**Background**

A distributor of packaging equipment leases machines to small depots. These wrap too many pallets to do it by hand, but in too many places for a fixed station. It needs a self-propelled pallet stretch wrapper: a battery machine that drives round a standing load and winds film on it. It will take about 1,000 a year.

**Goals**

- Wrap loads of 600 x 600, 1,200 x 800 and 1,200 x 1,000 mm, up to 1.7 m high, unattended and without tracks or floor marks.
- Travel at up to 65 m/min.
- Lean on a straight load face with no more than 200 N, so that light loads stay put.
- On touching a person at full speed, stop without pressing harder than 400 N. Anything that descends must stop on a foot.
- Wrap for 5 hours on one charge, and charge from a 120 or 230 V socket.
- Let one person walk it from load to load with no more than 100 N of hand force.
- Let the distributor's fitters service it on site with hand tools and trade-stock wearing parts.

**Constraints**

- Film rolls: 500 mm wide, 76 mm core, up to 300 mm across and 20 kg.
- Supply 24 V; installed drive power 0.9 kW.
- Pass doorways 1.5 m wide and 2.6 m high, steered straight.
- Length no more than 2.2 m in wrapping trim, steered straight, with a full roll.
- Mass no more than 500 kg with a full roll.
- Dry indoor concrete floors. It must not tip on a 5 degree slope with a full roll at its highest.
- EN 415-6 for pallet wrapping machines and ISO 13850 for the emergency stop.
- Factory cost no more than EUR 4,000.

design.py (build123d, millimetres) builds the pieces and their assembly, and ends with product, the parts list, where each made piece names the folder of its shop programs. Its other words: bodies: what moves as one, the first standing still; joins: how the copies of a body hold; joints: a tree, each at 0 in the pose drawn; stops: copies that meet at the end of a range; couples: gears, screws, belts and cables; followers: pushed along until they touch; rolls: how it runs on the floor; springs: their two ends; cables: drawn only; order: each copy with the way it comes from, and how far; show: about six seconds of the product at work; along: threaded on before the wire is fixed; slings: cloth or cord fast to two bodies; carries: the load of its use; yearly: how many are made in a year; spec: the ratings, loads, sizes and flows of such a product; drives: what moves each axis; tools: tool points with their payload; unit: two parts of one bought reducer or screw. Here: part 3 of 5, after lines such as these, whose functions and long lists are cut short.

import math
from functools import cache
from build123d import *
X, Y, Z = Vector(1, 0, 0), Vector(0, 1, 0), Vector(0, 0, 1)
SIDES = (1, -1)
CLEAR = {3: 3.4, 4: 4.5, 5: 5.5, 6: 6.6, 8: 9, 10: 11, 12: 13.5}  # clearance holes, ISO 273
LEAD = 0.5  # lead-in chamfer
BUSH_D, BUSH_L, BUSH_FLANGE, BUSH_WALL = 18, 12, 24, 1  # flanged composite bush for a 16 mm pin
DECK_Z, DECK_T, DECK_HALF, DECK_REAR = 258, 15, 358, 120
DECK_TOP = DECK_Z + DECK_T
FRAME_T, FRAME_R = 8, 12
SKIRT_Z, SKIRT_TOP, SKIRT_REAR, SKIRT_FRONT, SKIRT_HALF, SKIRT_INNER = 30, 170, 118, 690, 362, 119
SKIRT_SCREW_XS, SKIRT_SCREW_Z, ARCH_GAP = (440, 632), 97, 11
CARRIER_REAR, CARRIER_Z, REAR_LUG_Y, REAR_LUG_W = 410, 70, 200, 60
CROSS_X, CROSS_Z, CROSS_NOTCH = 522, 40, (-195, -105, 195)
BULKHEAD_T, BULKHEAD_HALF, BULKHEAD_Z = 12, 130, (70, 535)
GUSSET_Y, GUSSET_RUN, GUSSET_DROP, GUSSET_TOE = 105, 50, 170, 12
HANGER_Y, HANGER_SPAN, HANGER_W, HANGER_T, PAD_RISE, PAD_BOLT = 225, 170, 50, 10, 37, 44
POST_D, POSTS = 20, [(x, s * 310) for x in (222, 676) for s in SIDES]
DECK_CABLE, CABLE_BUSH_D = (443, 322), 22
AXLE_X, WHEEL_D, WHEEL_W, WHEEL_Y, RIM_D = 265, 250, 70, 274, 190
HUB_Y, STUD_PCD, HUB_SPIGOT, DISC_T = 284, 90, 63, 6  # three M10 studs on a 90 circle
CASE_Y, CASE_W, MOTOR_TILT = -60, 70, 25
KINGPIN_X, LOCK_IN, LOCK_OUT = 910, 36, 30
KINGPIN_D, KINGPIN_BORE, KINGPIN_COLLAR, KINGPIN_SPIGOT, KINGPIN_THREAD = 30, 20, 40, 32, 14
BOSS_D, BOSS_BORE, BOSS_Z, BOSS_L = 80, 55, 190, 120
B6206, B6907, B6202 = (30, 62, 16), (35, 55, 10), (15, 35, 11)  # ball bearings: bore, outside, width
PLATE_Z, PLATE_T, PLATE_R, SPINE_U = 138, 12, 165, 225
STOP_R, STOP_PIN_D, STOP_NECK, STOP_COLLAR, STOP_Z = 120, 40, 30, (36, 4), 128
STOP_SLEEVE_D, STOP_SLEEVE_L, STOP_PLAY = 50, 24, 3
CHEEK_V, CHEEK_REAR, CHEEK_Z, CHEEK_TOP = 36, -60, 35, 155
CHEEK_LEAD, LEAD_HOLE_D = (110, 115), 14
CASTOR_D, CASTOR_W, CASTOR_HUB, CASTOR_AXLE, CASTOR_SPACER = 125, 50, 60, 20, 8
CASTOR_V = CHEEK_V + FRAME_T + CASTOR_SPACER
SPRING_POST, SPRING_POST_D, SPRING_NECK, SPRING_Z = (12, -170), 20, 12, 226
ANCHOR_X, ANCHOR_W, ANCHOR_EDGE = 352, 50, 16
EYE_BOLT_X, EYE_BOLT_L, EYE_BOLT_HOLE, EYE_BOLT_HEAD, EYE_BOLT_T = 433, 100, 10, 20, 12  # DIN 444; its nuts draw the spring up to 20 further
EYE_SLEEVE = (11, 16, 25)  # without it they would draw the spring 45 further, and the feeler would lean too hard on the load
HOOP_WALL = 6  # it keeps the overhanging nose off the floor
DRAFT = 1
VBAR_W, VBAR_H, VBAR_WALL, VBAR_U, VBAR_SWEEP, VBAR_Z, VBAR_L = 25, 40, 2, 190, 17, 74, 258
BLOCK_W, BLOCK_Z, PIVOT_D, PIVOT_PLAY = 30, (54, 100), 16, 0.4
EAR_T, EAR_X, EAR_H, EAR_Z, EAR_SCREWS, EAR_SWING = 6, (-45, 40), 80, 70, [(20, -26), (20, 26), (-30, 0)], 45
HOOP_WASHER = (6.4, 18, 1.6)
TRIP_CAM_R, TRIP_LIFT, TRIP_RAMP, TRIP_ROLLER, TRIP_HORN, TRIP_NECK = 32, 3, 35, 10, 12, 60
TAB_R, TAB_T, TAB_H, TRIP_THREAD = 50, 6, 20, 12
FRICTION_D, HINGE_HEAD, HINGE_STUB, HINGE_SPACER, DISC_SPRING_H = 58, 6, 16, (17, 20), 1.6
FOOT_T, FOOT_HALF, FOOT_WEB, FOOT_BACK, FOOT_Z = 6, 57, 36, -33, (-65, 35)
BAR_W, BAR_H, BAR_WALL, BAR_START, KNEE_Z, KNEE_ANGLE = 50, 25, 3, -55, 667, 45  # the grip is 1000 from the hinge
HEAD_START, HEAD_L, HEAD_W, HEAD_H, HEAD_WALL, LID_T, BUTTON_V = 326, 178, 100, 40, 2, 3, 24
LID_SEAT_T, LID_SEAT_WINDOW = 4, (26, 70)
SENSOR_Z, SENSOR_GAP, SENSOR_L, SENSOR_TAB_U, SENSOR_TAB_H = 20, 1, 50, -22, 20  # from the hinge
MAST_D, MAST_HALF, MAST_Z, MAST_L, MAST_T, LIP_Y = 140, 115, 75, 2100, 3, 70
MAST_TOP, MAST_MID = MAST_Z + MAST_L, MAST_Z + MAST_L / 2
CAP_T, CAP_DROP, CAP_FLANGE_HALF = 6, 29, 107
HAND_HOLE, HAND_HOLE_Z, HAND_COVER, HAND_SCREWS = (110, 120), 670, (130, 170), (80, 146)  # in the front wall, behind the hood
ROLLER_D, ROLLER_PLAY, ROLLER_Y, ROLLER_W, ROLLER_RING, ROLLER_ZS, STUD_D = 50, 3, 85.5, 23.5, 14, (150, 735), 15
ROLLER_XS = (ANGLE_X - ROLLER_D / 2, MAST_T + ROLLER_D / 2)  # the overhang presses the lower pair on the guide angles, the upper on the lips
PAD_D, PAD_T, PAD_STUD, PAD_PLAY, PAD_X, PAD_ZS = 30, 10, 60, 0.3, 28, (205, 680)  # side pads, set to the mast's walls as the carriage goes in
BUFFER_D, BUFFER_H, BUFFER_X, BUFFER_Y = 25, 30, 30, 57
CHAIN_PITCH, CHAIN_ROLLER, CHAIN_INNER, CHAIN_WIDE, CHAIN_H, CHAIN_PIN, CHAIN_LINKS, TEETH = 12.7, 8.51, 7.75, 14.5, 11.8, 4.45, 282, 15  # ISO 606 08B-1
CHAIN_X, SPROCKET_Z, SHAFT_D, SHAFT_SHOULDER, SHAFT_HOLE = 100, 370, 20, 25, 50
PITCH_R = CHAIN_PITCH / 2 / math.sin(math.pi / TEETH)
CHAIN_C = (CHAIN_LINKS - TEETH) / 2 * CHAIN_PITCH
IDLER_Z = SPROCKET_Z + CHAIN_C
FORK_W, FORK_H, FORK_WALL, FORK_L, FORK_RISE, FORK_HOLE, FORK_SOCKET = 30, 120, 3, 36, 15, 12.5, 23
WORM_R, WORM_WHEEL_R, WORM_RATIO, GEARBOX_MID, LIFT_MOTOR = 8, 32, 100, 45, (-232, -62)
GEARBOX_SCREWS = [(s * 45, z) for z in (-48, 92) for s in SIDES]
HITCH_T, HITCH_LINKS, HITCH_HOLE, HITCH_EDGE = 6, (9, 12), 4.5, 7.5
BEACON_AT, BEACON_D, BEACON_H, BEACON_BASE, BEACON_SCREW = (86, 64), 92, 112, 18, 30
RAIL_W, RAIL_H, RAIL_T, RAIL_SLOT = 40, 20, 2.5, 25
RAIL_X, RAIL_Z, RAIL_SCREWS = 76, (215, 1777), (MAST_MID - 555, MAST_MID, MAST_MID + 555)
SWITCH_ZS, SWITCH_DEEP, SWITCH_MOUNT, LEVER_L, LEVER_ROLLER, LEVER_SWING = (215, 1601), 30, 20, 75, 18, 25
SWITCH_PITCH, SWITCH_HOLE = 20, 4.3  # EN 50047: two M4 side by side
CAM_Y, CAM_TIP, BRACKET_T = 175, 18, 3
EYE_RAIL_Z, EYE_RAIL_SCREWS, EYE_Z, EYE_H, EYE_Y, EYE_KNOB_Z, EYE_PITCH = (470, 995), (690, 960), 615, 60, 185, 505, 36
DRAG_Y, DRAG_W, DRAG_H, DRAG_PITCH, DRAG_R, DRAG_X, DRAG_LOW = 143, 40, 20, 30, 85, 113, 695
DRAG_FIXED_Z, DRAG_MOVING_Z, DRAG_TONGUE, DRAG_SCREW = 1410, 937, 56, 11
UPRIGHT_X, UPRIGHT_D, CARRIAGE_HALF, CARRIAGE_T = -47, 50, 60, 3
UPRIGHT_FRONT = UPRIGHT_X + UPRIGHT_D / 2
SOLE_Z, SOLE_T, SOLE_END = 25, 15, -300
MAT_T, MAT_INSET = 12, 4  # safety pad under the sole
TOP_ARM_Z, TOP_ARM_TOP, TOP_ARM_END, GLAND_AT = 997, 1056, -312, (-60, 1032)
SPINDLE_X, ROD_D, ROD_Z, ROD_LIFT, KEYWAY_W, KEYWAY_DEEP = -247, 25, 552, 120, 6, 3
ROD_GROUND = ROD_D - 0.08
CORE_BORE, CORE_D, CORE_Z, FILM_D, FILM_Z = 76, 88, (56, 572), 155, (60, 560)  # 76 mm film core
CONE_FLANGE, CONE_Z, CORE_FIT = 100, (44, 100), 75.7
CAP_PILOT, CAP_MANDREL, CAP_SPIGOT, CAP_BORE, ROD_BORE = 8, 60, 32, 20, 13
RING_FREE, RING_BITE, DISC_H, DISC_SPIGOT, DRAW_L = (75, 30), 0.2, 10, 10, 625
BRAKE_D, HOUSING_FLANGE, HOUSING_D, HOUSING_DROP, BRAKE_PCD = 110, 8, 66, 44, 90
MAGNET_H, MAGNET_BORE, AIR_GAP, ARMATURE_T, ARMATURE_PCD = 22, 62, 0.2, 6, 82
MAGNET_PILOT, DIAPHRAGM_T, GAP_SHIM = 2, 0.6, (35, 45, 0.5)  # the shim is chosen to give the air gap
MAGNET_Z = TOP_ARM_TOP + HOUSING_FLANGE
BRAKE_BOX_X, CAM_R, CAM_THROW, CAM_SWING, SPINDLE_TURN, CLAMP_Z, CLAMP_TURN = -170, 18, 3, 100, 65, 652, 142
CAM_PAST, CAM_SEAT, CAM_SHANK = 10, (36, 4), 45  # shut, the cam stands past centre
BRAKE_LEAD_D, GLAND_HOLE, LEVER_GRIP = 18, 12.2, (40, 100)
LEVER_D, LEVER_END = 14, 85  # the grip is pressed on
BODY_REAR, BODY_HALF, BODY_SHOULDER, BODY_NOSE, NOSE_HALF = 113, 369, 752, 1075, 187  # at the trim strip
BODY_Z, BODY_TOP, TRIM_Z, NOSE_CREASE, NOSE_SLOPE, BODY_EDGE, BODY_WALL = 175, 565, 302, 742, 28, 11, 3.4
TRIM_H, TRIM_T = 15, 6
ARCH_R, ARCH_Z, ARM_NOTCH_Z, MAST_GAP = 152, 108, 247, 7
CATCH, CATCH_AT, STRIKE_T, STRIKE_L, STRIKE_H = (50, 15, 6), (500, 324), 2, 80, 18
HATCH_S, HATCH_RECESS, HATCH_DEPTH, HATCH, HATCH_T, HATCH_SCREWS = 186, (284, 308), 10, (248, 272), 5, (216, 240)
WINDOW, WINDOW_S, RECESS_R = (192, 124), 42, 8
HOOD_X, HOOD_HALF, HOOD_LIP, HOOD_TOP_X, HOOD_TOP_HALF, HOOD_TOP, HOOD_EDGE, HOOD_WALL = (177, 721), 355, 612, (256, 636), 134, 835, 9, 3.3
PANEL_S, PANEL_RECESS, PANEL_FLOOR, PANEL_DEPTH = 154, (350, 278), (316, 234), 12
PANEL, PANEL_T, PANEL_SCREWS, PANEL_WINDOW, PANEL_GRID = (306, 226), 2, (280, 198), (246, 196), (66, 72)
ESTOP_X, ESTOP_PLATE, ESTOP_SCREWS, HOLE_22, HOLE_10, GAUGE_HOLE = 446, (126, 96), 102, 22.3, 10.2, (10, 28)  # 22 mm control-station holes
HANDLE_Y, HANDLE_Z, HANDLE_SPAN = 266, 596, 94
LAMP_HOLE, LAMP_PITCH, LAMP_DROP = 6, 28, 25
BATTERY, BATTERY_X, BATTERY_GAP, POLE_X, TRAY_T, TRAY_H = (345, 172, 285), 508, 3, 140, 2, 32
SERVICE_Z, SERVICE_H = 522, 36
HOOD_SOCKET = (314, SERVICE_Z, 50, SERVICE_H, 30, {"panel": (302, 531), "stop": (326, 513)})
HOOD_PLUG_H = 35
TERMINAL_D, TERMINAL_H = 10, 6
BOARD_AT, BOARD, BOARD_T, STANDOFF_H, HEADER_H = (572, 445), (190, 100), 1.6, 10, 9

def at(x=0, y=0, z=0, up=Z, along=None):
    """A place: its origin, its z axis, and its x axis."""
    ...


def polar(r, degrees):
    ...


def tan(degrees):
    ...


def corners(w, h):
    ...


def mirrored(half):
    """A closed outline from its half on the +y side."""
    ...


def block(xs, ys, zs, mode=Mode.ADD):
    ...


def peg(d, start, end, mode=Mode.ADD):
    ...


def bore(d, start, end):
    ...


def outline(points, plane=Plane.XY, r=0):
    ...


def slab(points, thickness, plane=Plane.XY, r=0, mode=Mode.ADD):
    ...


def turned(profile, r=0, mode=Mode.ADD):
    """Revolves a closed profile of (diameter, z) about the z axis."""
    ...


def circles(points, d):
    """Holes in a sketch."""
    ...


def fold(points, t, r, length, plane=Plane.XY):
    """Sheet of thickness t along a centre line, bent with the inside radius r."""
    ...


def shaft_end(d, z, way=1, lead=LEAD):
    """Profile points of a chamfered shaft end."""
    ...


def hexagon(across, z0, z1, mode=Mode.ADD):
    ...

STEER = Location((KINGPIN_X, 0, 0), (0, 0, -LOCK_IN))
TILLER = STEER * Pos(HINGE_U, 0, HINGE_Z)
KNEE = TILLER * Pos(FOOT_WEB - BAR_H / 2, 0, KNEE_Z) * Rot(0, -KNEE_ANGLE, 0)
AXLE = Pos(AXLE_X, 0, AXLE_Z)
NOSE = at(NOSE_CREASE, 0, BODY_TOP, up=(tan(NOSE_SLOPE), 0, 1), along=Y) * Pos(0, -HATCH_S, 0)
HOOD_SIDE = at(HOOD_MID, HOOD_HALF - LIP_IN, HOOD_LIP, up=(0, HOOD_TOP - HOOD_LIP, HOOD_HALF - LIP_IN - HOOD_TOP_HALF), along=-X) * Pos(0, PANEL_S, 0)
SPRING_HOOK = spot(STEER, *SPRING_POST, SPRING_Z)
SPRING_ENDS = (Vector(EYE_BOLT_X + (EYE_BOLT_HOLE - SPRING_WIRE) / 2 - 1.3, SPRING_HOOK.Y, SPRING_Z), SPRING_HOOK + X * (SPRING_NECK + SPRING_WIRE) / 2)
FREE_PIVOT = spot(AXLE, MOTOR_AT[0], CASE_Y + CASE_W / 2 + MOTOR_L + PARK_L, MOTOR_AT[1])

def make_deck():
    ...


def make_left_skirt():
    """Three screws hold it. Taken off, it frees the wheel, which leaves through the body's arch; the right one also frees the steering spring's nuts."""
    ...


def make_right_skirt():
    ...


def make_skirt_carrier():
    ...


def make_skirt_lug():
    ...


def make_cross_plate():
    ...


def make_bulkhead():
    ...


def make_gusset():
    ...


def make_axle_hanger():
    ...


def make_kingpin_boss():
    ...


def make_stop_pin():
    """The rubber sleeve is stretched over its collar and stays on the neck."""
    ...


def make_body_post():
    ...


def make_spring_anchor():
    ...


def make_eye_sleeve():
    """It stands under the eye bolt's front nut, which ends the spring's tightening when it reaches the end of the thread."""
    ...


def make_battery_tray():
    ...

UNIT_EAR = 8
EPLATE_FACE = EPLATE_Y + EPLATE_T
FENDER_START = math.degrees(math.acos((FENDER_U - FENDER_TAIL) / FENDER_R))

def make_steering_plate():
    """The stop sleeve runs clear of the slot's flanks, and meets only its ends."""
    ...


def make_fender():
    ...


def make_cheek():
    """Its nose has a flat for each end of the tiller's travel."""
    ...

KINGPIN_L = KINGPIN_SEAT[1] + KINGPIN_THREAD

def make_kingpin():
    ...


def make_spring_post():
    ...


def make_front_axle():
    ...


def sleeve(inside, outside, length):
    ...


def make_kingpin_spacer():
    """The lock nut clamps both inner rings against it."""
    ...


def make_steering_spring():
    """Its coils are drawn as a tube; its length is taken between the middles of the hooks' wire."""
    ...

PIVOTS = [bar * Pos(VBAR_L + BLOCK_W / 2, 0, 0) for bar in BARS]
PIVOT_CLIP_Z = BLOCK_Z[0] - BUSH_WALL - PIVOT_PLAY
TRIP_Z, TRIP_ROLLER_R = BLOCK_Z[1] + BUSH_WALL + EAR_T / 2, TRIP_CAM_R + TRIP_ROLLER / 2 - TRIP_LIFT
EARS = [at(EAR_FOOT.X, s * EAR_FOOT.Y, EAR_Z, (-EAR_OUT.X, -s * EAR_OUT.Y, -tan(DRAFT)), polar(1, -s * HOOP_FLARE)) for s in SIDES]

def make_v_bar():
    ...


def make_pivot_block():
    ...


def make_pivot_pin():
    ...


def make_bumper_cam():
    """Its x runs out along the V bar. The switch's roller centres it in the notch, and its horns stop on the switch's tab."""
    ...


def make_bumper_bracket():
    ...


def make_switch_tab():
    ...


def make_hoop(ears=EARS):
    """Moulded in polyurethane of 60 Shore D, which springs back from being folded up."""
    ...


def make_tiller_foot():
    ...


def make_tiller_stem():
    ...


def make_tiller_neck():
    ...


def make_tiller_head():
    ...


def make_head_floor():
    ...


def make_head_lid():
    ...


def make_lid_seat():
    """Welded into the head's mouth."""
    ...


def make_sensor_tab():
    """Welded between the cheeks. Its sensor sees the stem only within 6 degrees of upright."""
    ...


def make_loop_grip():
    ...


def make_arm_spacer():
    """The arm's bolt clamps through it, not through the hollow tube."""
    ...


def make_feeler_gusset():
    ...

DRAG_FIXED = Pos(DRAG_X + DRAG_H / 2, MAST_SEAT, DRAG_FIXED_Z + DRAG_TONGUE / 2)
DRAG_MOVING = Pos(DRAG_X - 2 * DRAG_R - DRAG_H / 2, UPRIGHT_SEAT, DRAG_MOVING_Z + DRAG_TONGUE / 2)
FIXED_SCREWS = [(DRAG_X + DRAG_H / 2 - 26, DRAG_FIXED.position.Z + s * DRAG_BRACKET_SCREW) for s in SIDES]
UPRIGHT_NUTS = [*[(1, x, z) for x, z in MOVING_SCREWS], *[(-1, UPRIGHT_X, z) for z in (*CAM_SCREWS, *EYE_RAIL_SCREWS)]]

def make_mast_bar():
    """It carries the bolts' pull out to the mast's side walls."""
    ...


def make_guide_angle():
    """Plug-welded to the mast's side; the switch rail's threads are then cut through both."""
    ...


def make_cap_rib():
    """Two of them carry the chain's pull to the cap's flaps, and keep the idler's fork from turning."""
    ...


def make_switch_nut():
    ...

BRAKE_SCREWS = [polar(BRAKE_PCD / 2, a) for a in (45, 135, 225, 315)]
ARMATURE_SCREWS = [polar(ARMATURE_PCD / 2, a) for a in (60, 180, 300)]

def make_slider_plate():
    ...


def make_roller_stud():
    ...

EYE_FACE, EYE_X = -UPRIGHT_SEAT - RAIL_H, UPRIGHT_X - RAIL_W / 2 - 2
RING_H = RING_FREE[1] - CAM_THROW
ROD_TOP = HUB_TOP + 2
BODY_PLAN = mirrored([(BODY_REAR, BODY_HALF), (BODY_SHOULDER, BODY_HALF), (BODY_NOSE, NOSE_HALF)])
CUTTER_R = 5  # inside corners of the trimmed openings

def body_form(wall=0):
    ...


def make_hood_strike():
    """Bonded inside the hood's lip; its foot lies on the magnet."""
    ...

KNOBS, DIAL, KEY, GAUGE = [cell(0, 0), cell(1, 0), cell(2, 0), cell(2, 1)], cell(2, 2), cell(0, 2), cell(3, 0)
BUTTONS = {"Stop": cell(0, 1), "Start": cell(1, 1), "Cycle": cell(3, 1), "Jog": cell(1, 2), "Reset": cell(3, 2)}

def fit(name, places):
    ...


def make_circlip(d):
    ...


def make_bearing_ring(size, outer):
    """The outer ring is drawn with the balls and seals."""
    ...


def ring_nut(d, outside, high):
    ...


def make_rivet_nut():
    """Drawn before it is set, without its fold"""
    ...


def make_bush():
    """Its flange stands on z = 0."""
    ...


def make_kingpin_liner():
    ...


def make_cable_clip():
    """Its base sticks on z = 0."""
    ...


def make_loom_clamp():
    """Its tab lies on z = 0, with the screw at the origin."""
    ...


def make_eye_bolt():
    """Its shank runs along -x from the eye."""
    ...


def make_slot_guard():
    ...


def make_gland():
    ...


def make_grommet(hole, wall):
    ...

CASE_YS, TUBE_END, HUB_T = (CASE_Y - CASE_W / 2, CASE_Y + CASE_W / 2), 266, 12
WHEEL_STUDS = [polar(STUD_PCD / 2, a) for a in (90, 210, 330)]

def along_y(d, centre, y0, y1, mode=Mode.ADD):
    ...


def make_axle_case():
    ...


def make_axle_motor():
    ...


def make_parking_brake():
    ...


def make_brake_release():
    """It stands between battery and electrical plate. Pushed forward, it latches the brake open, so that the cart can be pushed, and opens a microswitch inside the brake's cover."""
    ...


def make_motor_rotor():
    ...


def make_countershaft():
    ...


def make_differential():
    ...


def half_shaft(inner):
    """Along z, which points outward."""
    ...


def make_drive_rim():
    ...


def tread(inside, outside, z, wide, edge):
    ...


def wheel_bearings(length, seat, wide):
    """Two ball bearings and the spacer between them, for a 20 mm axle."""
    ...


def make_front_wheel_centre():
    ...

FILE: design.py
FRICTION_T = FOOT_HALF - FOOT_T - CHEEK_V - FRAME_T


def make_friction_washer():
    return sleeve(BUSH_D + 0.5, FRICTION_D, FRICTION_T)


def make_disc_spring():
    """Drawn nearly flat, it presses with 3 kN: the hinge then holds 50 N m against the tiller's 26."""
    t = 1.5
    with BuildPart() as disc:
        turned([(10.2, DISC_SPRING_H - t), (24, 0), (28, 0), (28, t), (16, DISC_SPRING_H), (10.2, DISC_SPRING_H)])
    return disc.part


TRIP_NOSE, TRIP_SHANK, TRIP_BACK, TRIP_NUT = 7, 7, 35, (14, 3)


def make_trip_switch():
    """It is screwed in until its roller, in line with the cam, touches the notch; then its nut locks it."""
    with BuildPart() as body:
        turned([(0, -TRIP_BACK), (15, -TRIP_BACK), (15, -TRIP_SHANK), (TRIP_THREAD, -TRIP_SHANK), (TRIP_THREAD, TRIP_NOSE), (0, TRIP_NOSE)])
        hexagon(16, -TRIP_SHANK - 5, -TRIP_SHANK)
        bore(6.1, (0, 0, -12), (0, 0, TRIP_NOSE))
    return body.part


def make_trip_nut():
    flats, thick = TRIP_NUT
    with BuildPart() as nut:
        hexagon(flats, -thick, 0)
        bore(TRIP_THREAD, (0, 0, -thick), (0, 0, 0))
    return nut.part


def make_trip_plunger():
    centre = TAB_R - TRIP_ROLLER_R
    with BuildPart() as plunger:
        peg(6, (0, 0, -5), (0, 0, centre - 2))
        peg(TRIP_ROLLER, (-2, 0, centre), (2, 0, centre))
    return plunger.part


def make_tiller_sensor():
    """Its face is on z = 0."""
    with BuildPart() as sensor:
        turned([(0, -SENSOR_L), (8, -SENSOR_L), *shaft_end(8, 0)])
    return sensor.part


def make_tiller_button():
    with BuildPart() as button:
        turned([(0, -28), (14, -28), (14, -10), (16, -10), (16, 0), (26, 0), (26, 5), (20, 6), (19, 11), (0, 12)])
    return button.part


# Bought: lift drive. The gearbox stands on z = 0, its shaft points to -z and y is upward.

SPROCKET_T, SPROCKET_TIP, SPROCKET_HUB, SPROCKET_L = 7.2, 66.2, 45, 28
SPROCKET_FACE = CHAIN_X - SPROCKET_T / 2 - MAST_D - BULKHEAD_T
WORM_Y, SHAFT_END = WORM_R + WORM_WHEEL_R, SPROCKET_FACE + LEAD  # the end screw's washer draws the sprocket onto the shaft's shoulder
KEY_Z, KEY_L, END_WASHER = SHAFT_END + 14, 22, (6.6, 28, 3)


def along_x(d, x0, x1, mode=Mode.ADD):
    peg(d, (x0, WORM_Y, GEARBOX_MID), (x1, WORM_Y, GEARBOX_MID), mode)


def make_worm_box():
    (x, low), (_, high) = GEARBOX_SCREWS[0], GEARBOX_SCREWS[-1]
    with BuildPart() as box:
        slab(mirrored([(-x - 12, (high - low) / 2 + 12), (x + 12, (high - low) / 2 + 12)]), 8, Plane((0, (high + low) / 2, 0)), 10)
        peg(SHAFT_HOLE - 0.5, (0, 0, -6), (0, 0, 0))  # pilot
        peg(88, (0, 0, 8), (0, 0, 82))
        along_x(54, LIFT_MOTOR[1], 50)
        along_x(76, LIFT_MOTOR[1], LIFT_MOTOR[1] + 8)
        bore(2 * WORM_WHEEL_R + 8, (0, 0, GEARBOX_MID - 12), (0, 0, GEARBOX_MID + 12))
        bore(SHAFT_SHOULDER + 0.1, (0, 0, -6), (0, 0, 76))
        along_x(2 * WORM_R + 8, -30, 30, Mode.SUBTRACT)
        along_x(10.1, LIFT_MOTOR[1], 44, Mode.SUBTRACT)
        for point in GEARBOX_SCREWS:
            bore(CLEAR[8], (*point, 0), (*point, 8))
    return box.part


def make_lift_motor():
    x0, x1 = LIFT_MOTOR
    with BuildPart() as motor:
        along_x(80, x0, x1)
        along_x(60, x0 + 10, x1 - 10, Mode.SUBTRACT)
        along_x(10.1, x0 + 3, x1, Mode.SUBTRACT)
    return motor.part


def make_worm_rotor():
    x0, x1 = LIFT_MOTOR
    with BuildPart() as rotor:
        along_x(10, x0 + 3.2, 43.8)
        along_x(58, x0 + 40, x1 - 18)
        along_x(2 * WORM_R - 0.2, -24, 24)
    return rotor.part


def key_shape(mode):
    with BuildSketch(Plane.YZ.offset(SHAFT_D / 2 - 3.5)) as sketch:
        with Locations((0, KEY_Z)):
            SlotOverall(KEY_L, 6, rotation=90)
    extrude(sketch.sketch, amount=6, mode=mode)


def make_worm_wheel():
    with BuildPart() as shaft:
        turned([*shaft_end(SHAFT_D, SHAFT_END, -1)[::-1], (SHAFT_D, SPROCKET_FACE + SPROCKET_L), (SHAFT_SHOULDER, SPROCKET_FACE + SPROCKET_L), (SHAFT_SHOULDER, GEARBOX_MID - 9),
                (2 * WORM_WHEEL_R, GEARBOX_MID - 9), (2 * WORM_WHEEL_R, GEARBOX_MID + 9), (SHAFT_SHOULDER, GEARBOX_MID + 9), (SHAFT_SHOULDER, 75.8), (0, 75.8)])
        bore(6, (0, 0, SHAFT_END), (0, 0, SHAFT_END + 16))  # DIN 332 D
        key_shape(Mode.SUBTRACT)
    return shaft.part


def make_key():
    with BuildPart() as key:
        key_shape(Mode.ADD)
    return key.part


def sprocket_teeth():
    peg(SPROCKET_TIP, (0, 0, -SPROCKET_T / 2), (0, 0, SPROCKET_T / 2))
    seat = 0.51 * CHAIN_ROLLER
    with BuildSketch(Plane.XY.offset(-SPROCKET_T / 2)) as gaps:
        with PolarLocations(PITCH_R, TEETH):
            Circle(seat)
            Polygon((-1.8, 3.9), (-1.8, -3.9), (3.5, -6.3), (3.5, 6.3), align=None)
    extrude(gaps.sketch, amount=SPROCKET_T, mode=Mode.SUBTRACT)


def make_sprocket():
    with BuildPart() as sprocket:
        sprocket_teeth()
        peg(SPROCKET_HUB, (0, 0, 0), (0, 0, SPROCKET_L - SPROCKET_T / 2))
        bore(SHAFT_D, (0, 0, -SPROCKET_L), (0, 0, SPROCKET_L))
        block((0, SHAFT_D / 2 + 2.8), (-3, 3), (-SPROCKET_L, SPROCKET_L), Mode.SUBTRACT)
    return sprocket.part


def race(inside, length, band):
    """The inner ring of a bearing unit, with its balls."""
    with BuildPart() as part:
        turned([(inside, 0), (21, 0), (21, length / 2 - 3), (band, length / 2 - 3), (band, length / 2 + 3), (21, length / 2 + 3), (21, length), (inside, length)])
    return part.part


def race_room(z, band):
    bore(21.2, (0, 0, z - 30), (0, 0, z + 30))
    bore(band + 0.1, (0, 0, z - 3.05), (0, 0, z + 3.05))


def make_idler():
    with BuildPart() as idler:
        sprocket_teeth()
        peg(40, (0, 0, -6), (0, 0, 6))
        race_room(0, 31)
    return idler.part


def make_roller():
    with BuildPart() as roller:
        turned([(0, 0.5), (ROLLER_D - 2, 0.5), (ROLLER_D, 1.5), (ROLLER_D, ROLLER_W - 3), (ROLLER_D - 6, ROLLER_W), (28, ROLLER_W), (28, ROLLER_RING - 0.5), (0, ROLLER_RING - 0.5)])
        race_room(ROLLER_RING / 2, 31)
    return roller.part


def make_side_pad():
    """Its face is on z = 0."""
    with BuildPart() as pad:
        turned([(0, -PAD_T), (PAD_D - 8, -PAD_T), (PAD_D, -PAD_T / 2), *shaft_end(PAD_D, 0, lead=1.5)])
    return pad.part


def make_pad_stud():
    with BuildPart() as screw:
        turned([*shaft_end(10, -PAD_T - PAD_STUD, -1, 1)[::-1], (10, -PAD_T), (0, -PAD_T)])
        hexagon(5, -PAD_T - PAD_STUD, 5 - PAD_T - PAD_STUD, Mode.SUBTRACT)
    return screw.part


def make_safety_pad():
    with BuildPart() as pad:
        slab(mirrored([(x, CARRIAGE_HALF - MAT_INSET) for x in (SOLE_END + MAT_INSET, UPRIGHT_FRONT - MAT_INSET)]), MAT_T, r=4)
    return pad.part


def make_lift_chain():
    run, wrap = CHAIN_C / CHAIN_PITCH, TEETH / 2
    pins = []
    for k in range(CHAIN_LINKS):
        s, back = k % (run + wrap), k >= run + wrap
        x, y = polar(PITCH_R, max(s - run, 0) * 360 / TEETH)
        y += min(s, run) * CHAIN_PITCH
        pins.append((-x, CHAIN_C - y) if back else (x, y))
    with BuildPart() as chain:
        for s in SIDES:  # the link plates are drawn as two bands
            with BuildSketch(Plane.XY.offset(s * CHAIN_INNER / 2)):
                with Locations((0, CHAIN_C / 2)):
                    SlotCenterToCenter(CHAIN_C, 2 * PITCH_R + CHAIN_H, rotation=90)
                    SlotCenterToCenter(CHAIN_C, 2 * PITCH_R - CHAIN_H, rotation=90, mode=Mode.SUBTRACT)
            extrude(amount=s * (CHAIN_WIDE - CHAIN_INNER) / 2)
        with Locations(*pins[:HITCH_LINKS[0]], *pins[HITCH_LINKS[1] + 1:]):
            Cylinder(CHAIN_ROLLER / 2, CHAIN_INNER)
        with Locations(*[pins[k] for k in HITCH_LINKS]):  # the connecting links' pins
            Cylinder(CHAIN_PIN / 2, CHAIN_INNER)
    return chain.part


def make_buffer():
    with BuildPart() as buffer:
        turned([(6, 0), (BUFFER_D, 0), *shaft_end(BUFFER_D, BUFFER_H, lead=2), (0, 8), (6, 8)])
    return buffer.part


def make_beacon_base():
    with BuildPart() as base:
        turned([(0, 0), (BEACON_D + 8, 0), (BEACON_D + 8, BEACON_BASE - 4), (BEACON_D, BEACON_BASE), (30, BEACON_BASE), (30, BEACON_H / 2), (0, BEACON_H / 2)])
        for s in SIDES:
            bore(5, (0, s * BEACON_SCREW, 0), (0, s * BEACON_SCREW, 12))
    return base.part


def make_beacon_lens():
    ribs = [point for z in range(BEACON_BASE + 12, BEACON_H - 30, 24) for point in ((BEACON_D - 3, z), (BEACON_D, z + 4), (BEACON_D, z + 14), (BEACON_D - 3, z + 18))]
    with BuildPart() as lens:
        turned([(BEACON_D - 8, BEACON_BASE), (BEACON_D, BEACON_BASE), *ribs, (BEACON_D - 3, BEACON_H - 9), (BEACON_D - 9, BEACON_H - 3), (BEACON_D - 24, BEACON_H), (0, BEACON_H), (0, BEACON_H - 3), (BEACON_D - 24, BEACON_H - 3), (BEACON_D - 8, BEACON_H - 11)])
    return lens.part


SWITCH_GLAND = 94


def make_limit_switch():
    """EN 50047 body; the lever's shaft is the z axis."""
    with BuildPart() as body:
        slab([(-15.5, -12), (-15.5, -74), (15.5, -74), (15.5, -12)], SWITCH_DEEP, r=3)
        block((-14, 14), (-12, 12), (1, SWITCH_DEEP))
        peg(18, (0, -74, SWITCH_DEEP / 2), (0, -SWITCH_GLAND, SWITCH_DEEP / 2))
        bore(8.1, (0, 0, 15), (0, 0, SWITCH_DEEP))
        for s in SIDES:
            x = s * SWITCH_PITCH / 2
            bore(SWITCH_HOLE, (x, -SWITCH_MOUNT, 0), (x, -SWITCH_MOUNT, SWITCH_DEEP))
            bore(8, (x, -SWITCH_MOUNT, SWITCH_DEEP - 4), (x, -SWITCH_MOUNT, SWITCH_DEEP))
    return body.part


def make_switch_lever():
    roller = CAM_Y - MAST_HALF - RAIL_H
    with BuildPart() as lever:
        with BuildSketch(Plane.XY.offset(roller - 7.5)):
            with Locations((LEVER_L / 2 - 4, 0)):
                SlotCenterToCenter(LEVER_L + 8, 16)
            with Locations((LEVER_L / 2, 0)):
                SlotCenterToCenter(LEVER_L / 2, 6, mode=Mode.SUBTRACT)
        extrude(amount=4)
        peg(8, (0, 0, 15.2), (0, 0, roller))
        peg(LEVER_ROLLER, (LEVER_L, 0, roller - 3.5), (LEVER_L, 0, roller + 3.5))
    return lever.part


def make_photocell():
    with BuildPart() as eye:
        slab(corners(50, 50)[:2] + corners(50, 50)[:1:-1], 18, r=3)
        bore(12, (-25, 8, 9), (-24, 8, 9))  # lens
        for s in SIDES:
            bore(4, (s * EYE_PITCH / 2, -15, 0), (s * EYE_PITCH / 2, -15, 10))
    return eye.part


def make_slide_knob():
    with BuildPart() as knob:
        turned([(0, -12), (5, -12), (5, 0), (13, 0), (13, 8), (30, 11), (30, 19), (24, 21), (0, 21)])
        with PolarLocations(19, 6):
            Cylinder(6, 50, mode=Mode.SUBTRACT)
    return knob.part


def drag_band(thick, wide, mode):
    centre = DRAG_X - DRAG_R
    with BuildSketch(Plane.XZ.offset(-DRAG_Y - wide / 2)) as band:
        with BuildLine():
            for r in (DRAG_R + thick / 2, DRAG_R - thick / 2):
                Line((centre + r, DRAG_FIXED_Z), (centre + r, DRAG_LOW))
                ThreePointArc((centre + r, DRAG_LOW), (centre, DRAG_LOW - r), (centre - r, DRAG_LOW))
                Line((centre - r, DRAG_LOW), (centre - r, DRAG_MOVING_Z))
            for s, z in zip(SIDES, (DRAG_FIXED_Z, DRAG_MOVING_Z)):
                Line((centre + s * (DRAG_R + thick / 2), z), (centre + s * (DRAG_R - thick / 2), z))
        make_face()
    extrude(band.sketch, amount=wide, dir=-Y, mode=mode)


def make_energy_chain():
    down, bow = DRAG_FIXED_Z - DRAG_LOW, math.pi * DRAG_R
    joints = []
    for s in range(DRAG_PITCH // 2, int(down + bow + DRAG_MOVING_Z - DRAG_LOW) - 5, DRAG_PITCH):
        turn = math.degrees(min(max(s - down, 0), bow) / DRAG_R)
        x, z = polar(DRAG_R, -turn)
        joints.append(Location((DRAG_X - DRAG_R + x, DRAG_Y, DRAG_LOW + z + max(down - s, s - down - bow, 0)), (0, turn, 0)))
    with BuildPart() as chain:
        drag_band(DRAG_H, DRAG_W, Mode.ADD)
        drag_band(DRAG_H - 5, DRAG_W - 10, Mode.SUBTRACT)
        with Locations(*joints):
            Box(DRAG_H + 4, DRAG_W - 10, 4, mode=Mode.SUBTRACT)  # gaps between the links
            with Locations(*[Location((0, s * DRAG_W / 2, 0), (90, 0, 0)) for s in SIDES]):
                Cylinder(5, 1.6)  # pivots
    return chain.part


def make_chain_end():
    """A steel end bracket, its back on x = 0; each tapered cheek has two rivets in the last link."""
    half = DRAG_TONGUE / 2
    with BuildPart() as end:
        block((-BRACKET_T, 0), (-DRAG_W / 2, DRAG_W / 2), (-half, half))
        for s in SIDES:
            slab([(0, -half), (0, half), (-6, half), (-DRAG_H, -6), (-DRAG_H, -half)], 2, Plane.XZ.offset(s * (DRAG_W / 2 - 1) - 1))
            bore(CLEAR[5], (0, s * DRAG_SCREW, 0), (-BRACKET_T, s * DRAG_SCREW, 0))
            for x in (-5, 5 - DRAG_H):
                peg(7, (x, s * DRAG_W / 2, 6 - half), (x, s * (DRAG_W / 2 + 1), 6 - half))
    return end.part


# Bought: film brake, lever, clamp and roll

def make_brake_magnet():
    with BuildPart() as magnet:
        add(sleeve(MAGNET_BORE, BRAKE_D, MAGNET_H))
        for point in BRAKE_SCREWS:
            bore(5, (*point, 0), (*point, 13))
    return magnet.part


def make_brake_terminal_box():
    x = BRAKE_BOX_X - SPINDLE_X
    with BuildPart() as box:
        slab(mirrored([(x - 28, 24), (x + 14, 24)]), MAGNET_H + HOUSING_FLANGE - 1, Plane.XY.offset(-HOUSING_FLANGE), 3)
        for s in SIDES:  # the lid's screws
            bore(7, (x + 5, s * 16, MAGNET_H - 3), (x + 5, s * 16, MAGNET_H))
            peg(5.5, (x + 5, s * 16, MAGNET_H - 3), (x + 5, s * 16, MAGNET_H - 1))
        bore(BRAKE_D, (0, 0, -HOUSING_FLANGE), (0, 0, MAGNET_H))
    return box.part


ARMATURE_RIVETS = [(-x, -y) for x, y in ARMATURE_SCREWS]


def make_armature():
    """It hangs on the diaphragm by three rivets; the screws' heads stand free in its holes, 3 behind the friction face."""
    with BuildPart() as disc:
        add(sleeve(MAGNET_BORE, BRAKE_D - 2, ARMATURE_T))
        for screw, rivet in zip(ARMATURE_SCREWS, ARMATURE_RIVETS):
            bore(11.5, (*screw, 0), (*screw, ARMATURE_T))
            peg(5, (*rivet, ARMATURE_T), (*rivet, ARMATURE_T + DIAPHRAGM_T))  # drawn flush
    return disc.part


def make_armature_spring():
    with BuildPart() as spring:
        with BuildSketch():
            Circle(ARMATURE_PCD / 2 + 9)
            circles([(0, 0)], ARMATURE_PCD - 18)
            circles(ARMATURE_SCREWS, CLEAR[5])
            circles(ARMATURE_RIVETS, 5.1)
        extrude(amount=DIAPHRAGM_T)
    return spring.part


def make_film_core():
    with BuildPart() as core:
        add(Pos(0, 0, CORE_Z[0]) * sleeve(CORE_BORE, CORE_D, CORE_Z[1] - CORE_Z[0]))
    return core.part


def make_grip_ring():
    """Drawn squeezed, and a little into the core."""
    return sleeve(CAP_MANDREL, CORE_BORE + 2 * RING_BITE, RING_H)


DOG_TIP, DOG_D, DOG_L = ROD_D / 2 - KEYWAY_DEEP + 0.2, 5.5, 50  # ISO 4028


def make_dog_screw():
    with BuildPart() as screw:
        turned([(0, DOG_TIP), (DOG_D, DOG_TIP), (DOG_D, DOG_TIP + 4), (8, DOG_TIP + 4), *shaft_end(8, DOG_TIP + DOG_L)])
    return screw.part


CAM_CENTRE = polar(CAM_THROW, -90 - CAM_PAST)
CAM_PIVOT = ROD_TOP + CAM_SEAT[1] + CAM_R - CAM_CENTRE[1]
DRAW_TOP = CAM_PIVOT - CAM_SHANK + 16


def make_lever_stud():
    with BuildPart() as eye:
        turned([(8, -CAM_SHANK), (12, -CAM_SHANK), (12, -4), (0, -4), (0, 20 - CAM_SHANK), (8, 20 - CAM_SHANK)])
        peg(16, (0, -6, 0), (0, 6, 0))
        peg(8, (0, -19, 0), (0, 19, 0))
    return eye.part


def make_cam_seat():
    return sleeve(12.2, *CAM_SEAT)


def make_cam_lever():
    with BuildPart() as lever:
        along_y(2 * CAM_R, CAM_CENTRE, -19, 19)
        for turn, width in ((0, (-40, 6.05)), (CAM_SWING, (-6.05, 40))):
            slab([(width[0], 0), (width[0], -40), (width[1], -40), (width[1], 0)], 12.4, Plane(Rot(0, turn, 0) * Plane.XZ.offset(-6.2).location), mode=Mode.SUBTRACT)
        bore(16.4, (0, -6.2, 0), (0, 6.2, 0))
        bore(8.1, (0, -19, 0), (0, 19, 0))
        peg(LEVER_D, (9, 0, 0), (LEVER_END, 0, 0))
    return lever.part


def make_lever_grip():
    with BuildPart() as grip:
        turned([(0, LEVER_END), (LEVER_D - 0.05, LEVER_END), (LEVER_D - 0.05, LEVER_GRIP[0]), (19, LEVER_GRIP[0]), *shaft_end(21, LEVER_GRIP[1], lead=3)])
    return grip.part


CLAMP_ARM = 10


def make_spring_clamp():
    with BuildPart() as clamp:
        add(sleeve(ROD_GROUND - 0.04, ROD_GROUND + 1.5, 18))
        block((-ROD_D, 0), (-11.5, 11.5), (0, 18), Mode.SUBTRACT)
        for s in SIDES:
            slab([(8.4, s * CLAMP_ARM), (50, s * (CLAMP_ARM + 2)), (50, s * (CLAMP_ARM + 1.2)), (9.1, s * (CLAMP_ARM - 0.8))], 18)
        block((27, 27.8), (-CLAMP_ARM - 0.5, CLAMP_ARM + 0.5), (3, 15))  # spring
    return clamp.part


def make_clamp_grip():
    with BuildPart() as grip:
        slab([(0, -3.5), (50, -3.5), (50, 3.5), (0, 3.5)], 20, Plane.XY.offset(-10), 2)
    return grip.part


# Bought: covers' fittings and controls

def make_trim():
    lean = TRIM_H * tan(DRAFT)
    with BuildPart() as trim:
        with BuildSketch(Plane.XY.offset(TRIM_Z - TRIM_H / 2)):
            add(outline(BODY_PLAN, r=BODY_EDGE))
            offset(amount=TRIM_T + lean)
        extrude(amount=TRIM_H)
        fillet(trim.edges().filter_by(Axis.Z, reverse=True), TRIM_T - 1)
        add(body_form(), mode=Mode.SUBTRACT)
        block((0, BODY_SHOULDER), (-MAST_HALF - MAST_GAP - 1, MAST_HALF + MAST_GAP + 1), (0, BODY_TOP), Mode.SUBTRACT)
    return trim.part


CHARGER, CHARGER_DEEP = (200, 160), 75


def make_charger():
    with BuildPart() as charger:
        slab(mirrored([(s * (HATCH_SCREWS[0] / 2 + 10), HATCH_SCREWS[1] / 2 + 10) for s in SIDES]), 3, Plane.XY.offset(-3), 6)
        block((-CHARGER[0] / 2, CHARGER[0] / 2), (WINDOW_S - CHARGER[1] / 2 - 15, WINDOW_S + CHARGER[1] / 2 - 15), (-CHARGER_DEEP, 0))
        slab(mirrored([(s * (WINDOW[0] / 2 - 2), WINDOW[1] / 2 - 2) for s in SIDES]), 2, Plane((0, WINDOW_S, 0)), CUTTER_R)
        block((40, 72), (WINDOW_S + 16, WINDOW_S + 40), (-12, 2), Mode.SUBTRACT)  # mains inlet, IEC 60320 C14
        for point in corners(*HATCH_SCREWS):
            peg(12, (*point, -9), (*point, 0))
            bore(5, (*point, -9), (*point, 0))
    return charger.part


def make_handle():
    with BuildPart() as handle:
        fold([(-HANDLE_SPAN / 2, 0), (-HANDLE_SPAN / 2, 36), (HANDLE_SPAN / 2, 36), (HANDLE_SPAN / 2, 0)], 14, 8, 20, Plane.XZ.offset(-10))
        fillet([e for e in handle.edges() if e.bounding_box().size.Y < 1 and e.bounding_box().max.Z > 1], 4)
        for s in SIDES:
            bore(6, (s * HANDLE_SPAN / 2, 0, 0), (s * HANDLE_SPAN / 2, 0, 12))
    return handle.part


CONTROL_BACK = 45


def control(front):
    """A 22 mm control unit: bezel on z = 0, thread and contact block behind."""
    with BuildPart() as unit:
        turned([(0, -CONTROL_BACK), (20, -CONTROL_BACK), (20, -16), (22, -16), (22, 0), *front])
    return unit.part


def make_push_button():
    return control([(29, 0), (29, 4), (26, 6), (23, 6), (23, 4), (22, 4), (22, 7), (0, 8)])


def make_key_switch():
    with BuildPart() as switch:
        add(control([(29, 0), (29, 5), (20, 7), (20, 10), (0, 10)]))
        block((-1, 1), (-4, 4), (10, 18))
        peg(24, (-1, 0, 27), (1, 0, 27))  # key
    return switch.part


def make_stop_body():
    return control([(36, 0), (36, 4), (30, 5), (30, 20), (0, 20)])


def make_stop_head():
    with BuildPart() as head:
        turned([(0, 20), (22, 20), (22, 27), (58, 28), (58, 32), (50, 37), (32, 41), (0, 42)])
    return head.part


def make_setter():
    with BuildPart() as pot:
        turned([(0, -22), (24, -22), (24, -PANEL_T), (10, -PANEL_T), (10, 6), (6, 6), (6, 18), (0, 18)])
    return pot.part


def knob(skirt, top):
    with BuildPart() as part:
        turned([(20, 1), (skirt, 1), (skirt, 4), (top + 6, 8), (top, 9), (top, 21), (top - 2, 22), (0, 22), (0, 18), (6, 18), (6, 6.5), (20, 6.5)])
    return part.part


def make_lamp():
    shank = LAMP_HOLE - 0.2
    with BuildPart() as lamp:
        turned([(0, -14), (shank, -14), (shank, -PANEL_T - 3), (LAMP_HOLE + 0.8, -PANEL_T), (shank, -PANEL_T), (shank, 0), (8, 0), (8, 1), (5, 1), (4, 3), (0, 3.5)])
        for s in SIDES:  # snap arms
            block((s * 1.5, s * LAMP_HOLE), (-LAMP_HOLE, LAMP_HOLE), (-14, -0.5), Mode.SUBTRACT)
            block((-LAMP_HOLE, LAMP_HOLE), (s * (shank / 2 - 1.5), s * (shank / 2 - 0.8)), (-14, -0.5), Mode.SUBTRACT)
    return lamp.part


def make_hood_magnet():
    with BuildPart() as magnet:
        Box(*CATCH, align=(Align.CENTER, Align.CENTER, Align.MIN))
    return magnet.part


def make_gauge():
    w, h = GAUGE_HOLE[0] - 0.2, GAUGE_HOLE[1] - 0.2
    with BuildPart() as gauge:
        slab(mirrored([(s * (w / 2 + 2), h / 2 + 2) for s in SIDES]), 2, r=3)
        slab(mirrored([(s * w / 2, h / 2) for s in SIDES]), 22, Plane.XY.offset(-22), 2)
        for s in SIDES:  # snap arms
            slab([(s * h / 2, -PANEL_T), (s * (h / 2 + 0.5), -PANEL_T), (s * h / 2, -PANEL_T - 4)], 4, Plane.YZ.offset(-2))
            block((-w, w), (s * (h / 2 - 2.5), s * (h / 2 - 1.2)), (-22, -0.5), Mode.SUBTRACT)
    return gauge.part


POLE_Y, POLE_H, POLE_D = 50, 18, 20


def make_battery():
    length, width, height = BATTERY
    with BuildPart() as battery:
        slab(mirrored([(s * length / 2, width / 2) for s in SIDES]), height, r=6)
        fillet(battery.edges().group_by(Axis.Z)[0], 3)
        for s in SIDES:
            peg(POLE_D, (s * POLE_X, POLE_Y, height), (s * POLE_X, POLE_Y, height + POLE_H))
    return battery.part


def unit_box(unit):
    """An electrical unit on two screw ears, with its terminals in front."""
    mid_x, mid_z, length, height, deep, terminals = unit
    with BuildPart() as box:
        slab(mirrored([(s * length / 2, height / 2) for s in SIDES]), deep, r=3)
        block((-length / 2 - UNIT_EAR - 6, length / 2 + UNIT_EAR + 6), (-10, 10), (0, 3))
        for s in SIDES:
            bore(CLEAR[4], (s * (length / 2 + UNIT_EAR), 0, 0), (s * (length / 2 + UNIT_EAR), 0, 3))
        for x, z in terminals.values():
            peg(TERMINAL_D, (x - mid_x, mid_z - z, deep), (x - mid_x, mid_z - z, deep + TERMINAL_H))
    return box.part


def make_hood_plug():
    """It latches into the top of its socket, and grips both leads."""
    _, _, length, _, deep, _ = HOOD_SOCKET
    with BuildPart() as plug:
        slab(mirrored([(s * (length / 2 - 3), deep / 2 - 3) for s in SIDES]), HOOD_PLUG_H, r=4)
    return plug.part


def make_standoff():
    with BuildPart() as standoff:
        hexagon(5.5, 0, STANDOFF_H)
        peg(3, (0, 0, -6), (0, 0, 0))
        bore(3, (0, 0, STANDOFF_H - 7), (0, 0, STANDOFF_H))
    return standoff.part


# Places

def across(x):
    """For a plate that is drawn in y and z."""
    return at(x, 0, 0, X)


def lengthwise(y):
    """For a plate that is drawn in x and z; it grows toward -y."""
    return at(0, y, 0, -Y)


def flipped(s):
    return Rot(0 if s > 0 else 180, 0, 0)


HUBS = [AXLE * at(up=Y * s) for s in SIDES]
CASTORS = [STEER * at(0, s * CASTOR_V, CASTOR_D / 2, Y * s) for s in SIDES]
SKIRT_SCREWS = [place for s in SIDES for place in (*[at(x, s * SKIRT_HALF, SKIRT_SCREW_Z, Y * s) for x in SKIRT_SCREW_XS], at(SKIRT_REAR, s * REAR_LUG_Y, SKIRT_SCREW_Z, -X))]
ANCHOR = at(ANCHOR_X, SPRING_HOOK.Y, SPRING_Z, X)
HOOP_SCREWS = [STEER * ear * at(*point, -HOOP_WALL, -Z) for ear in EARS for point in EAR_SCREWS]
TRIPS = [STEER * pivot * at(-TAB_R, 0, TRIP_Z, X, Z) for pivot in PIVOTS]
SENSOR = TILLER * at(FOOT_WEB - BAR_H - SENSOR_GAP, 0, SENSOR_Z, X)
HEAD_TOP = HEAD_START + 2 * LID_T + HEAD_L
TILLER_BUTTONS = [KNEE * Pos(0, s * BUTTON_V, HEAD_TOP) for s in SIDES]
KINGPIN_BEARINGS = [Pos(KINGPIN_X, 0, z) for z in (BOSS_Z, BOSS_Z + BOSS_L - B6206[2])]

GEARBOX, SPROCKET, IDLER = at(MAST_D + BULKHEAD_T, 0, SPROCKET_Z, X), at(CHAIN_X, 0, SPROCKET_Z, X), at(CHAIN_X, 0, IDLER_Z, X)
FORK_TOP = IDLER_Z + FORK_RISE + FORK_H / 2
ROLLERS = [at(x, s * ROLLER_Y, z, Y * s, X * k) for x, z, k in zip(ROLLER_XS, ROLLER_ZS, SIDES) for s in SIDES]
PADS = [at(PAD_X, s * (MAST_HALF - MAST_T - PAD_PLAY), z, Y * s) for z in PAD_ZS for s in SIDES]
HAND_FRAME = at(MAST_D, 0, HAND_HOLE_Z, X)
RIVET_NUTS = [*[at(x, MAST_HALF, z, Y) for x, z in FIXED_SCREWS], *[at(x, s * CARRIAGE_HALF, z, Y * s) for s, x, z in UPRIGHT_NUTS]]
TONGUES = [at(frame.position.X - s * BRACKET_T, DRAG_Y + k * DRAG_SCREW, frame.position.Z, -X * s) for s, frame in zip(SIDES, (DRAG_FIXED, DRAG_MOVING)) for k in SIDES]
BUFFERS = [at(BUFFER_X, s * BUFFER_Y, z, Z * k) for z, k in ((MAST_Z + CAP_T, 1), (MAST_TOP, -1)) for s in SIDES]
BEACON = Pos(*BEACON_AT, MAST_TOP + CAP_T)
RAIL_FACE = -MAST_HALF - RAIL_H
SWITCHES = [at(RAIL_X, RAIL_FACE, z, -Y, X * s) for z, s in zip(SWITCH_ZS, (-1, 1))]
EYE = at(EYE_X, -EYE_Y, EYE_Z, X)
SLIDE_SLACK = 0.5  # the second screw only keeps the bracket upright, so that the knob alone frees it
CONE_BEARINGS = [Pos(SPINDLE_X, 0, z) for z in (CONE_Z[0], CONE_Z[1] - B6202[2])]
HUB_BEARINGS = [Pos(SPINDLE_X, 0, z) for z in (TOP_ARM_TOP - HOUSING_DROP, MAGNET_Z - B6907[2])]
CLAMP = Location((SPINDLE_X, 0, CLAMP_Z), (0, 0, CLAMP_TURN))
PANEL_FACE = HOOD_SIDE * Pos(0, 0, PANEL_T - PANEL_DEPTH)
ESTOP = Pos(ESTOP_X, 0, HOOD_TOP + PANEL_T)
SETTERS = [PANEL_FACE * Pos(*point) for point in (*KNOBS, DIAL)]
CONTROLS = [*[PANEL_FACE * Pos(*point) for point in (*BUTTONS.values(), KEY)], ESTOP]
PANEL_BOLTS = [*[PANEL_FACE * Pos(*point) for point in corners(*PANEL_SCREWS)], *[ESTOP * Pos(s * ESTOP_SCREWS / 2, 0) for s in SIDES]]
LOOM_CLAMPS = [place * at(0, 0, -PANEL_T - HOOD_WALL, -Z, X * s) for place, s in zip(PANEL_BOLTS[4:], SIDES)]
HOOD_PLUG = Pos(HOOD_SOCKET[0], EPLATE_FACE + HOOD_SOCKET[4] / 2, SERVICE_Z + SERVICE_H / 2)
BOARD_FRAME = at(BOARD_AT[0], EPLATE_FACE + STANDOFF_H, BOARD_AT[1], Y, -X)
CHARGER_FRAME = NOSE * Pos(0, 0, -HATCH_DEPTH - BODY_WALL)


def on_plate(unit):
    return at(unit[0], EPLATE_FACE, unit[1], Y)


if __name__ == "__main__":
    carrier, lug, gusset, hanger, post, cheek, v_bar = make_skirt_carrier(), make_skirt_lug(), make_gusset(), make_axle_hanger(), make_body_post(), make_cheek(), make_v_bar()
    pivot_block, pivot_pin, bumper_cam, bumper_bracket, switch_tab = make_pivot_block(), make_pivot_pin(), make_bumper_cam(), make_bumper_bracket(), make_switch_tab()
    grip, feeler_gusset, side_pad, pad_stud, chain_end = make_loop_grip(), make_feeler_gusset(), make_side_pad(), make_pad_stud(), make_chain_end()
    hood_magnet, hood_strike, lamp, loom_clamp = make_hood_magnet(), make_hood_strike(), make_lamp(), make_loom_clamp()
    guide_angle, slider_plate, roller_stud, switch_nut, battery = make_guide_angle(), make_slider_plate(), make_roller_stud(), make_switch_nut(), make_battery()
    rim, tyre, axle_bearing = make_drive_rim(), tread(RIM_D, WHEEL_D, WHEEL_Y, WHEEL_W, 10), sleeve(25.1, 52, 15)
    front_centre, front_tread, front_bearings = make_front_wheel_centre(), tread(CASTOR_D - 20, CASTOR_D, (CASTOR_HUB - CASTOR_W) / 2, CASTOR_W, 3), wheel_bearings(CASTOR_HUB, 47, 14.5)
    spacer, large_washer, bush, trip_switch, trip_plunger, tiller_button = sleeve(20.2, 26, CASTOR_SPACER), sleeve(8.4, 24, 2), make_bush(), make_trip_switch(), make_trip_plunger(), make_tiller_button()
    roller, roller_ring, buffer, limit_switch, switch_lever, grommet, gland = make_roller(), race(STUD_D, ROLLER_RING, 31), make_buffer(), make_limit_switch(), make_switch_lever(), make_grommet(LEAD_HOLE_D, MAST_T), make_gland()
    clamp_grip, push_button, control_nut, setter, small_knob, standoff = make_clamp_grip(), make_push_button(), ring_nut(22, 29, 6), make_setter(), knob(36, 20), make_standoff()
    gland_nut, hoop_washer, cable_bush, trip_nut = ring_nut(12, 19, 4), sleeve(*HOOP_WASHER), make_grommet(CABLE_BUSH_D, DECK_T), make_trip_nut()
    arm_spacer, mast_bar, cap_rib, slot_guard, cable_clip, rivet_nut = make_arm_spacer(), make_mast_bar(), make_cap_rib(), make_slot_guard(), make_cable_clip(), make_rivet_nut()
    friction_washer, kingpin_liner, cheek_grommet = make_friction_washer(), make_kingpin_liner(), make_grommet(LEAD_HOLE_D, FRAME_T)
    assembly = Compound(children=[
        Pos(0, 0, DECK_Z) * make_deck(),  # Deck-1
        *[lengthwise(y) * carrier for y in (SKIRT_HALF - FRAME_T, 2 * FRAME_T - SKIRT_HALF)],  # Skirt carrier
        *[across(SKIRT_REAR + FRAME_T) * Pos(s * REAR_LUG_Y, 0) * lug for s in SIDES],  # Skirt lug
        make_left_skirt(),  # Left skirt-1
        make_right_skirt(),  # Right skirt-1
        *fit("Skirt screw", SKIRT_SCREWS),  # Skirt screw
        across(CROSS_X) * make_cross_plate(),  # Cross plate-1
        across(MAST_D) * make_bulkhead(),  # Bulkhead-1
        *[at(MAST_D + BULKHEAD_T, s * GUSSET_Y + FRAME_T / 2, DECK_Z, -Y) * gusset for s in SIDES],  # Gusset
        *[AXLE * Pos(0, s * HANGER_Y, PAD_RISE) * hanger for s in SIDES],  # Axle hanger
        Pos(KINGPIN_X, 0, BOSS_Z) * make_kingpin_boss(),  # Kingpin boss-1
        Pos(KINGPIN_X - STOP_R, 0, STOP_Z) * make_stop_pin(),  # Stop pin-1
        Pos(KINGPIN_X - STOP_R, 0, STOP_Z + STOP_COLLAR[1]) * sleeve(STOP_NECK - 1, STOP_SLEEVE_D, STOP_SLEEVE_L),  # Stop sleeve-1
        *[Pos(*point, DECK_TOP) * post for point in POSTS],  # Body post
        ANCHOR * make_spring_anchor(),  # Spring anchor-1
        Pos(EYE_BOLT_X, SPRING_HOOK.Y, SPRING_Z) * make_eye_bolt(),  # Eye bolt-1
        ANCHOR * Pos(0, 0, FRAME_T) * make_eye_sleeve(),  # Eye sleeve-1
        *fit("Eye nut", [ANCHOR * at(up=-Z), ANCHOR * Pos(0, 0, FRAME_T + EYE_SLEEVE[2])]),  # Eye nut
        Pos(BATTERY_X, 0, DECK_TOP) * make_battery_tray(),  # Battery tray-1

        AXLE * make_axle_case(),  # Axle case-1
        AXLE * make_axle_motor(),  # Traction motor-1
        AXLE * make_parking_brake(),  # Parking brake-1
        Pos(FREE_PIVOT) * make_brake_release(),  # Brake release-1
        AXLE * make_motor_rotor(),  # Traction rotor-1
        AXLE * make_countershaft(),  # Countershaft-1
        AXLE * make_differential(),  # Differential-1
        HUBS[0] * half_shaft(CASE_Y + 1),  # Left half shaft-1
        HUBS[1] * half_shaft(1 - CASE_Y),  # Right half shaft-1
        *[hub * Pos(0, 0, TUBE_END - 15) * axle_bearing for hub in HUBS],  # Axle bearing
        *[hub * rim for hub in HUBS],  # Drive rim
        *[hub * tyre for hub in HUBS],  # Drive tyre
        *fit("Wheel nut", [hub * Pos(*point, HUB_Y + DISC_T) for hub in HUBS for point in WHEEL_STUDS]),  # Wheel nut
        *fit("Axle bolt", [AXLE * at(k * PAD_BOLT, s * HANGER_Y, PAD_RISE - 9, -Z) for s in SIDES for k in SIDES]),  # Axle bolt

        STEER * Pos(0, 0, PLATE_Z) * make_steering_plate(),  # Steering plate-1
        *[STEER * lengthwise(v) * cheek for v in (CHEEK_V + FRAME_T, -CHEEK_V)],  # Cheek
        STEER * Location((0, 0, SKIRT_Z), (0, 0, FENDER_START)) * make_fender(),  # Fender-1
        STEER * Pos(0, 0, PLATE_Z) * make_kingpin(),  # Kingpin-1
        STEER * Pos(*SPRING_POST, PLATE_Z) * make_spring_post(),  # Spring post-1
        *[STEER * flipped(s) * at(VBAR_U, CHEEK_V + FRAME_T, s * VBAR_Z, polar(1, 90 + VBAR_SWEEP), polar(1, 180 + VBAR_SWEEP)) * v_bar for s in SIDES],  # V bar
        *[STEER * pivot * pivot_block for pivot in PIVOTS],  # Pivot block
        *[place * Rot(0, 0, 90) * switch_tab for place in TRIPS],  # Switch tab
        TILLER * at(SENSOR_TAB_U, 0, SENSOR_Z, X) * make_sensor_tab(),  # Sensor tab-1
        SENSOR * make_tiller_sensor(),  # Tiller sensor-1
        *fit("Sensor nut", [TILLER * at(SENSOR_TAB_U, 0, SENSOR_Z, -X)]),  # Sensor nut
        *[place * make_bearing_ring(B6206, False) for place in KINGPIN_BEARINGS],  # Kingpin inner ring
        *[place * make_bearing_ring(B6206, True) for place in KINGPIN_BEARINGS],  # Kingpin outer ring
        KINGPIN_BEARINGS[0] * Pos(0, 0, B6206[2]) * make_kingpin_spacer(),  # Kingpin spacer-1
        STEER * Pos(0, 0, BOSS_Z + BOSS_L) * ring_nut(KINGPIN_D, 45, 7),  # Kingpin nut-1
        *[STEER * at(0, 0, z, Z * s) * kingpin_liner for z, s in ((PLATE_Z, -1), (PLATE_Z + KINGPIN_L, 1))],  # Kingpin liner
        *[STEER * at(CHEEK_LEAD[0], s * (CHEEK_V + FRAME_T), CHEEK_LEAD[1], Y * s) * cheek_grommet for s in SIDES],  # Cheek grommet
        at(*SPRING_ENDS[0], X) * make_steering_spring(),  # Steering spring-1
        STEER * at(0, 0, CASTOR_D / 2, Y) * make_front_axle(),  # Front axle-1
        *[place * Pos(0, 0, -CASTOR_SPACER) * spacer for place in CASTORS],  # Wheel spacer
        *[place * front_centre for place in CASTORS],  # Front wheel
        *[place * front_tread for place in CASTORS],  # Front tread
        *[place * front_bearings for place in CASTORS],  # Front wheel bearings
        *[place * Pos(0, 0, CASTOR_HUB) * large_washer for place in CASTORS],  # Axle washer
        *fit("Front axle screw", [place * Pos(0, 0, CASTOR_HUB + 2) for place in CASTORS]),  # Front axle screw

        STEER * make_hoop(),  # Hoop-1
        *[STEER * ear * bumper_bracket for ear in EARS],  # Bumper bracket
        *[place * hoop_washer for place in HOOP_SCREWS],  # Hoop washer
        *fit("Hoop screw", [place * Pos(0, 0, HOOP_WASHER[2]) for place in HOOP_SCREWS]),  # Hoop screw
        *[STEER * pivot * Pos(0, 0, TRIP_Z) * flipped(s) * Pos(0, 0, -EAR_T / 2) * bumper_cam for pivot, s in zip(PIVOTS, SIDES)],  # Bumper cam
        *[STEER * pivot * pivot_pin for pivot in PIVOTS],  # Pivot pin
        *[STEER * pivot * at(0, 0, z, Z * k) * bush for z, k in zip(BLOCK_Z, (-1, 1)) for pivot in PIVOTS],  # Pivot bush
        *[STEER * pivot * at(0, 0, PIVOT_CLIP_Z, -Z) * make_circlip(PIVOT_D) for pivot in PIVOTS],  # Pivot circlip
        *[place * trip_switch for place in TRIPS],  # Bumper switch
        *[place * trip_plunger for place in TRIPS],  # Switch plunger
        *[place * trip_nut for place in TRIPS],  # Switch lock nut

        TILLER * make_tiller_foot(),  # Tiller foot-1
        TILLER * Pos(FOOT_WEB - BAR_H / 2, 0, 0) * make_tiller_stem(),  # Tiller stem-1
        KNEE * make_tiller_neck(),  # Tiller neck-1
        KNEE * Pos(0, 0, HEAD_START) * make_head_floor(),  # Head floor-1
        KNEE * Pos(0, 0, HEAD_START + LID_T) * make_tiller_head(),  # Tiller head-1
        KNEE * Pos(0, 0, HEAD_TOP - LID_T - LID_SEAT_T) * make_lid_seat(),  # Lid seat-1
        KNEE * Pos(0, 0, HEAD_TOP - LID_T) * make_head_lid(),  # Head lid-1
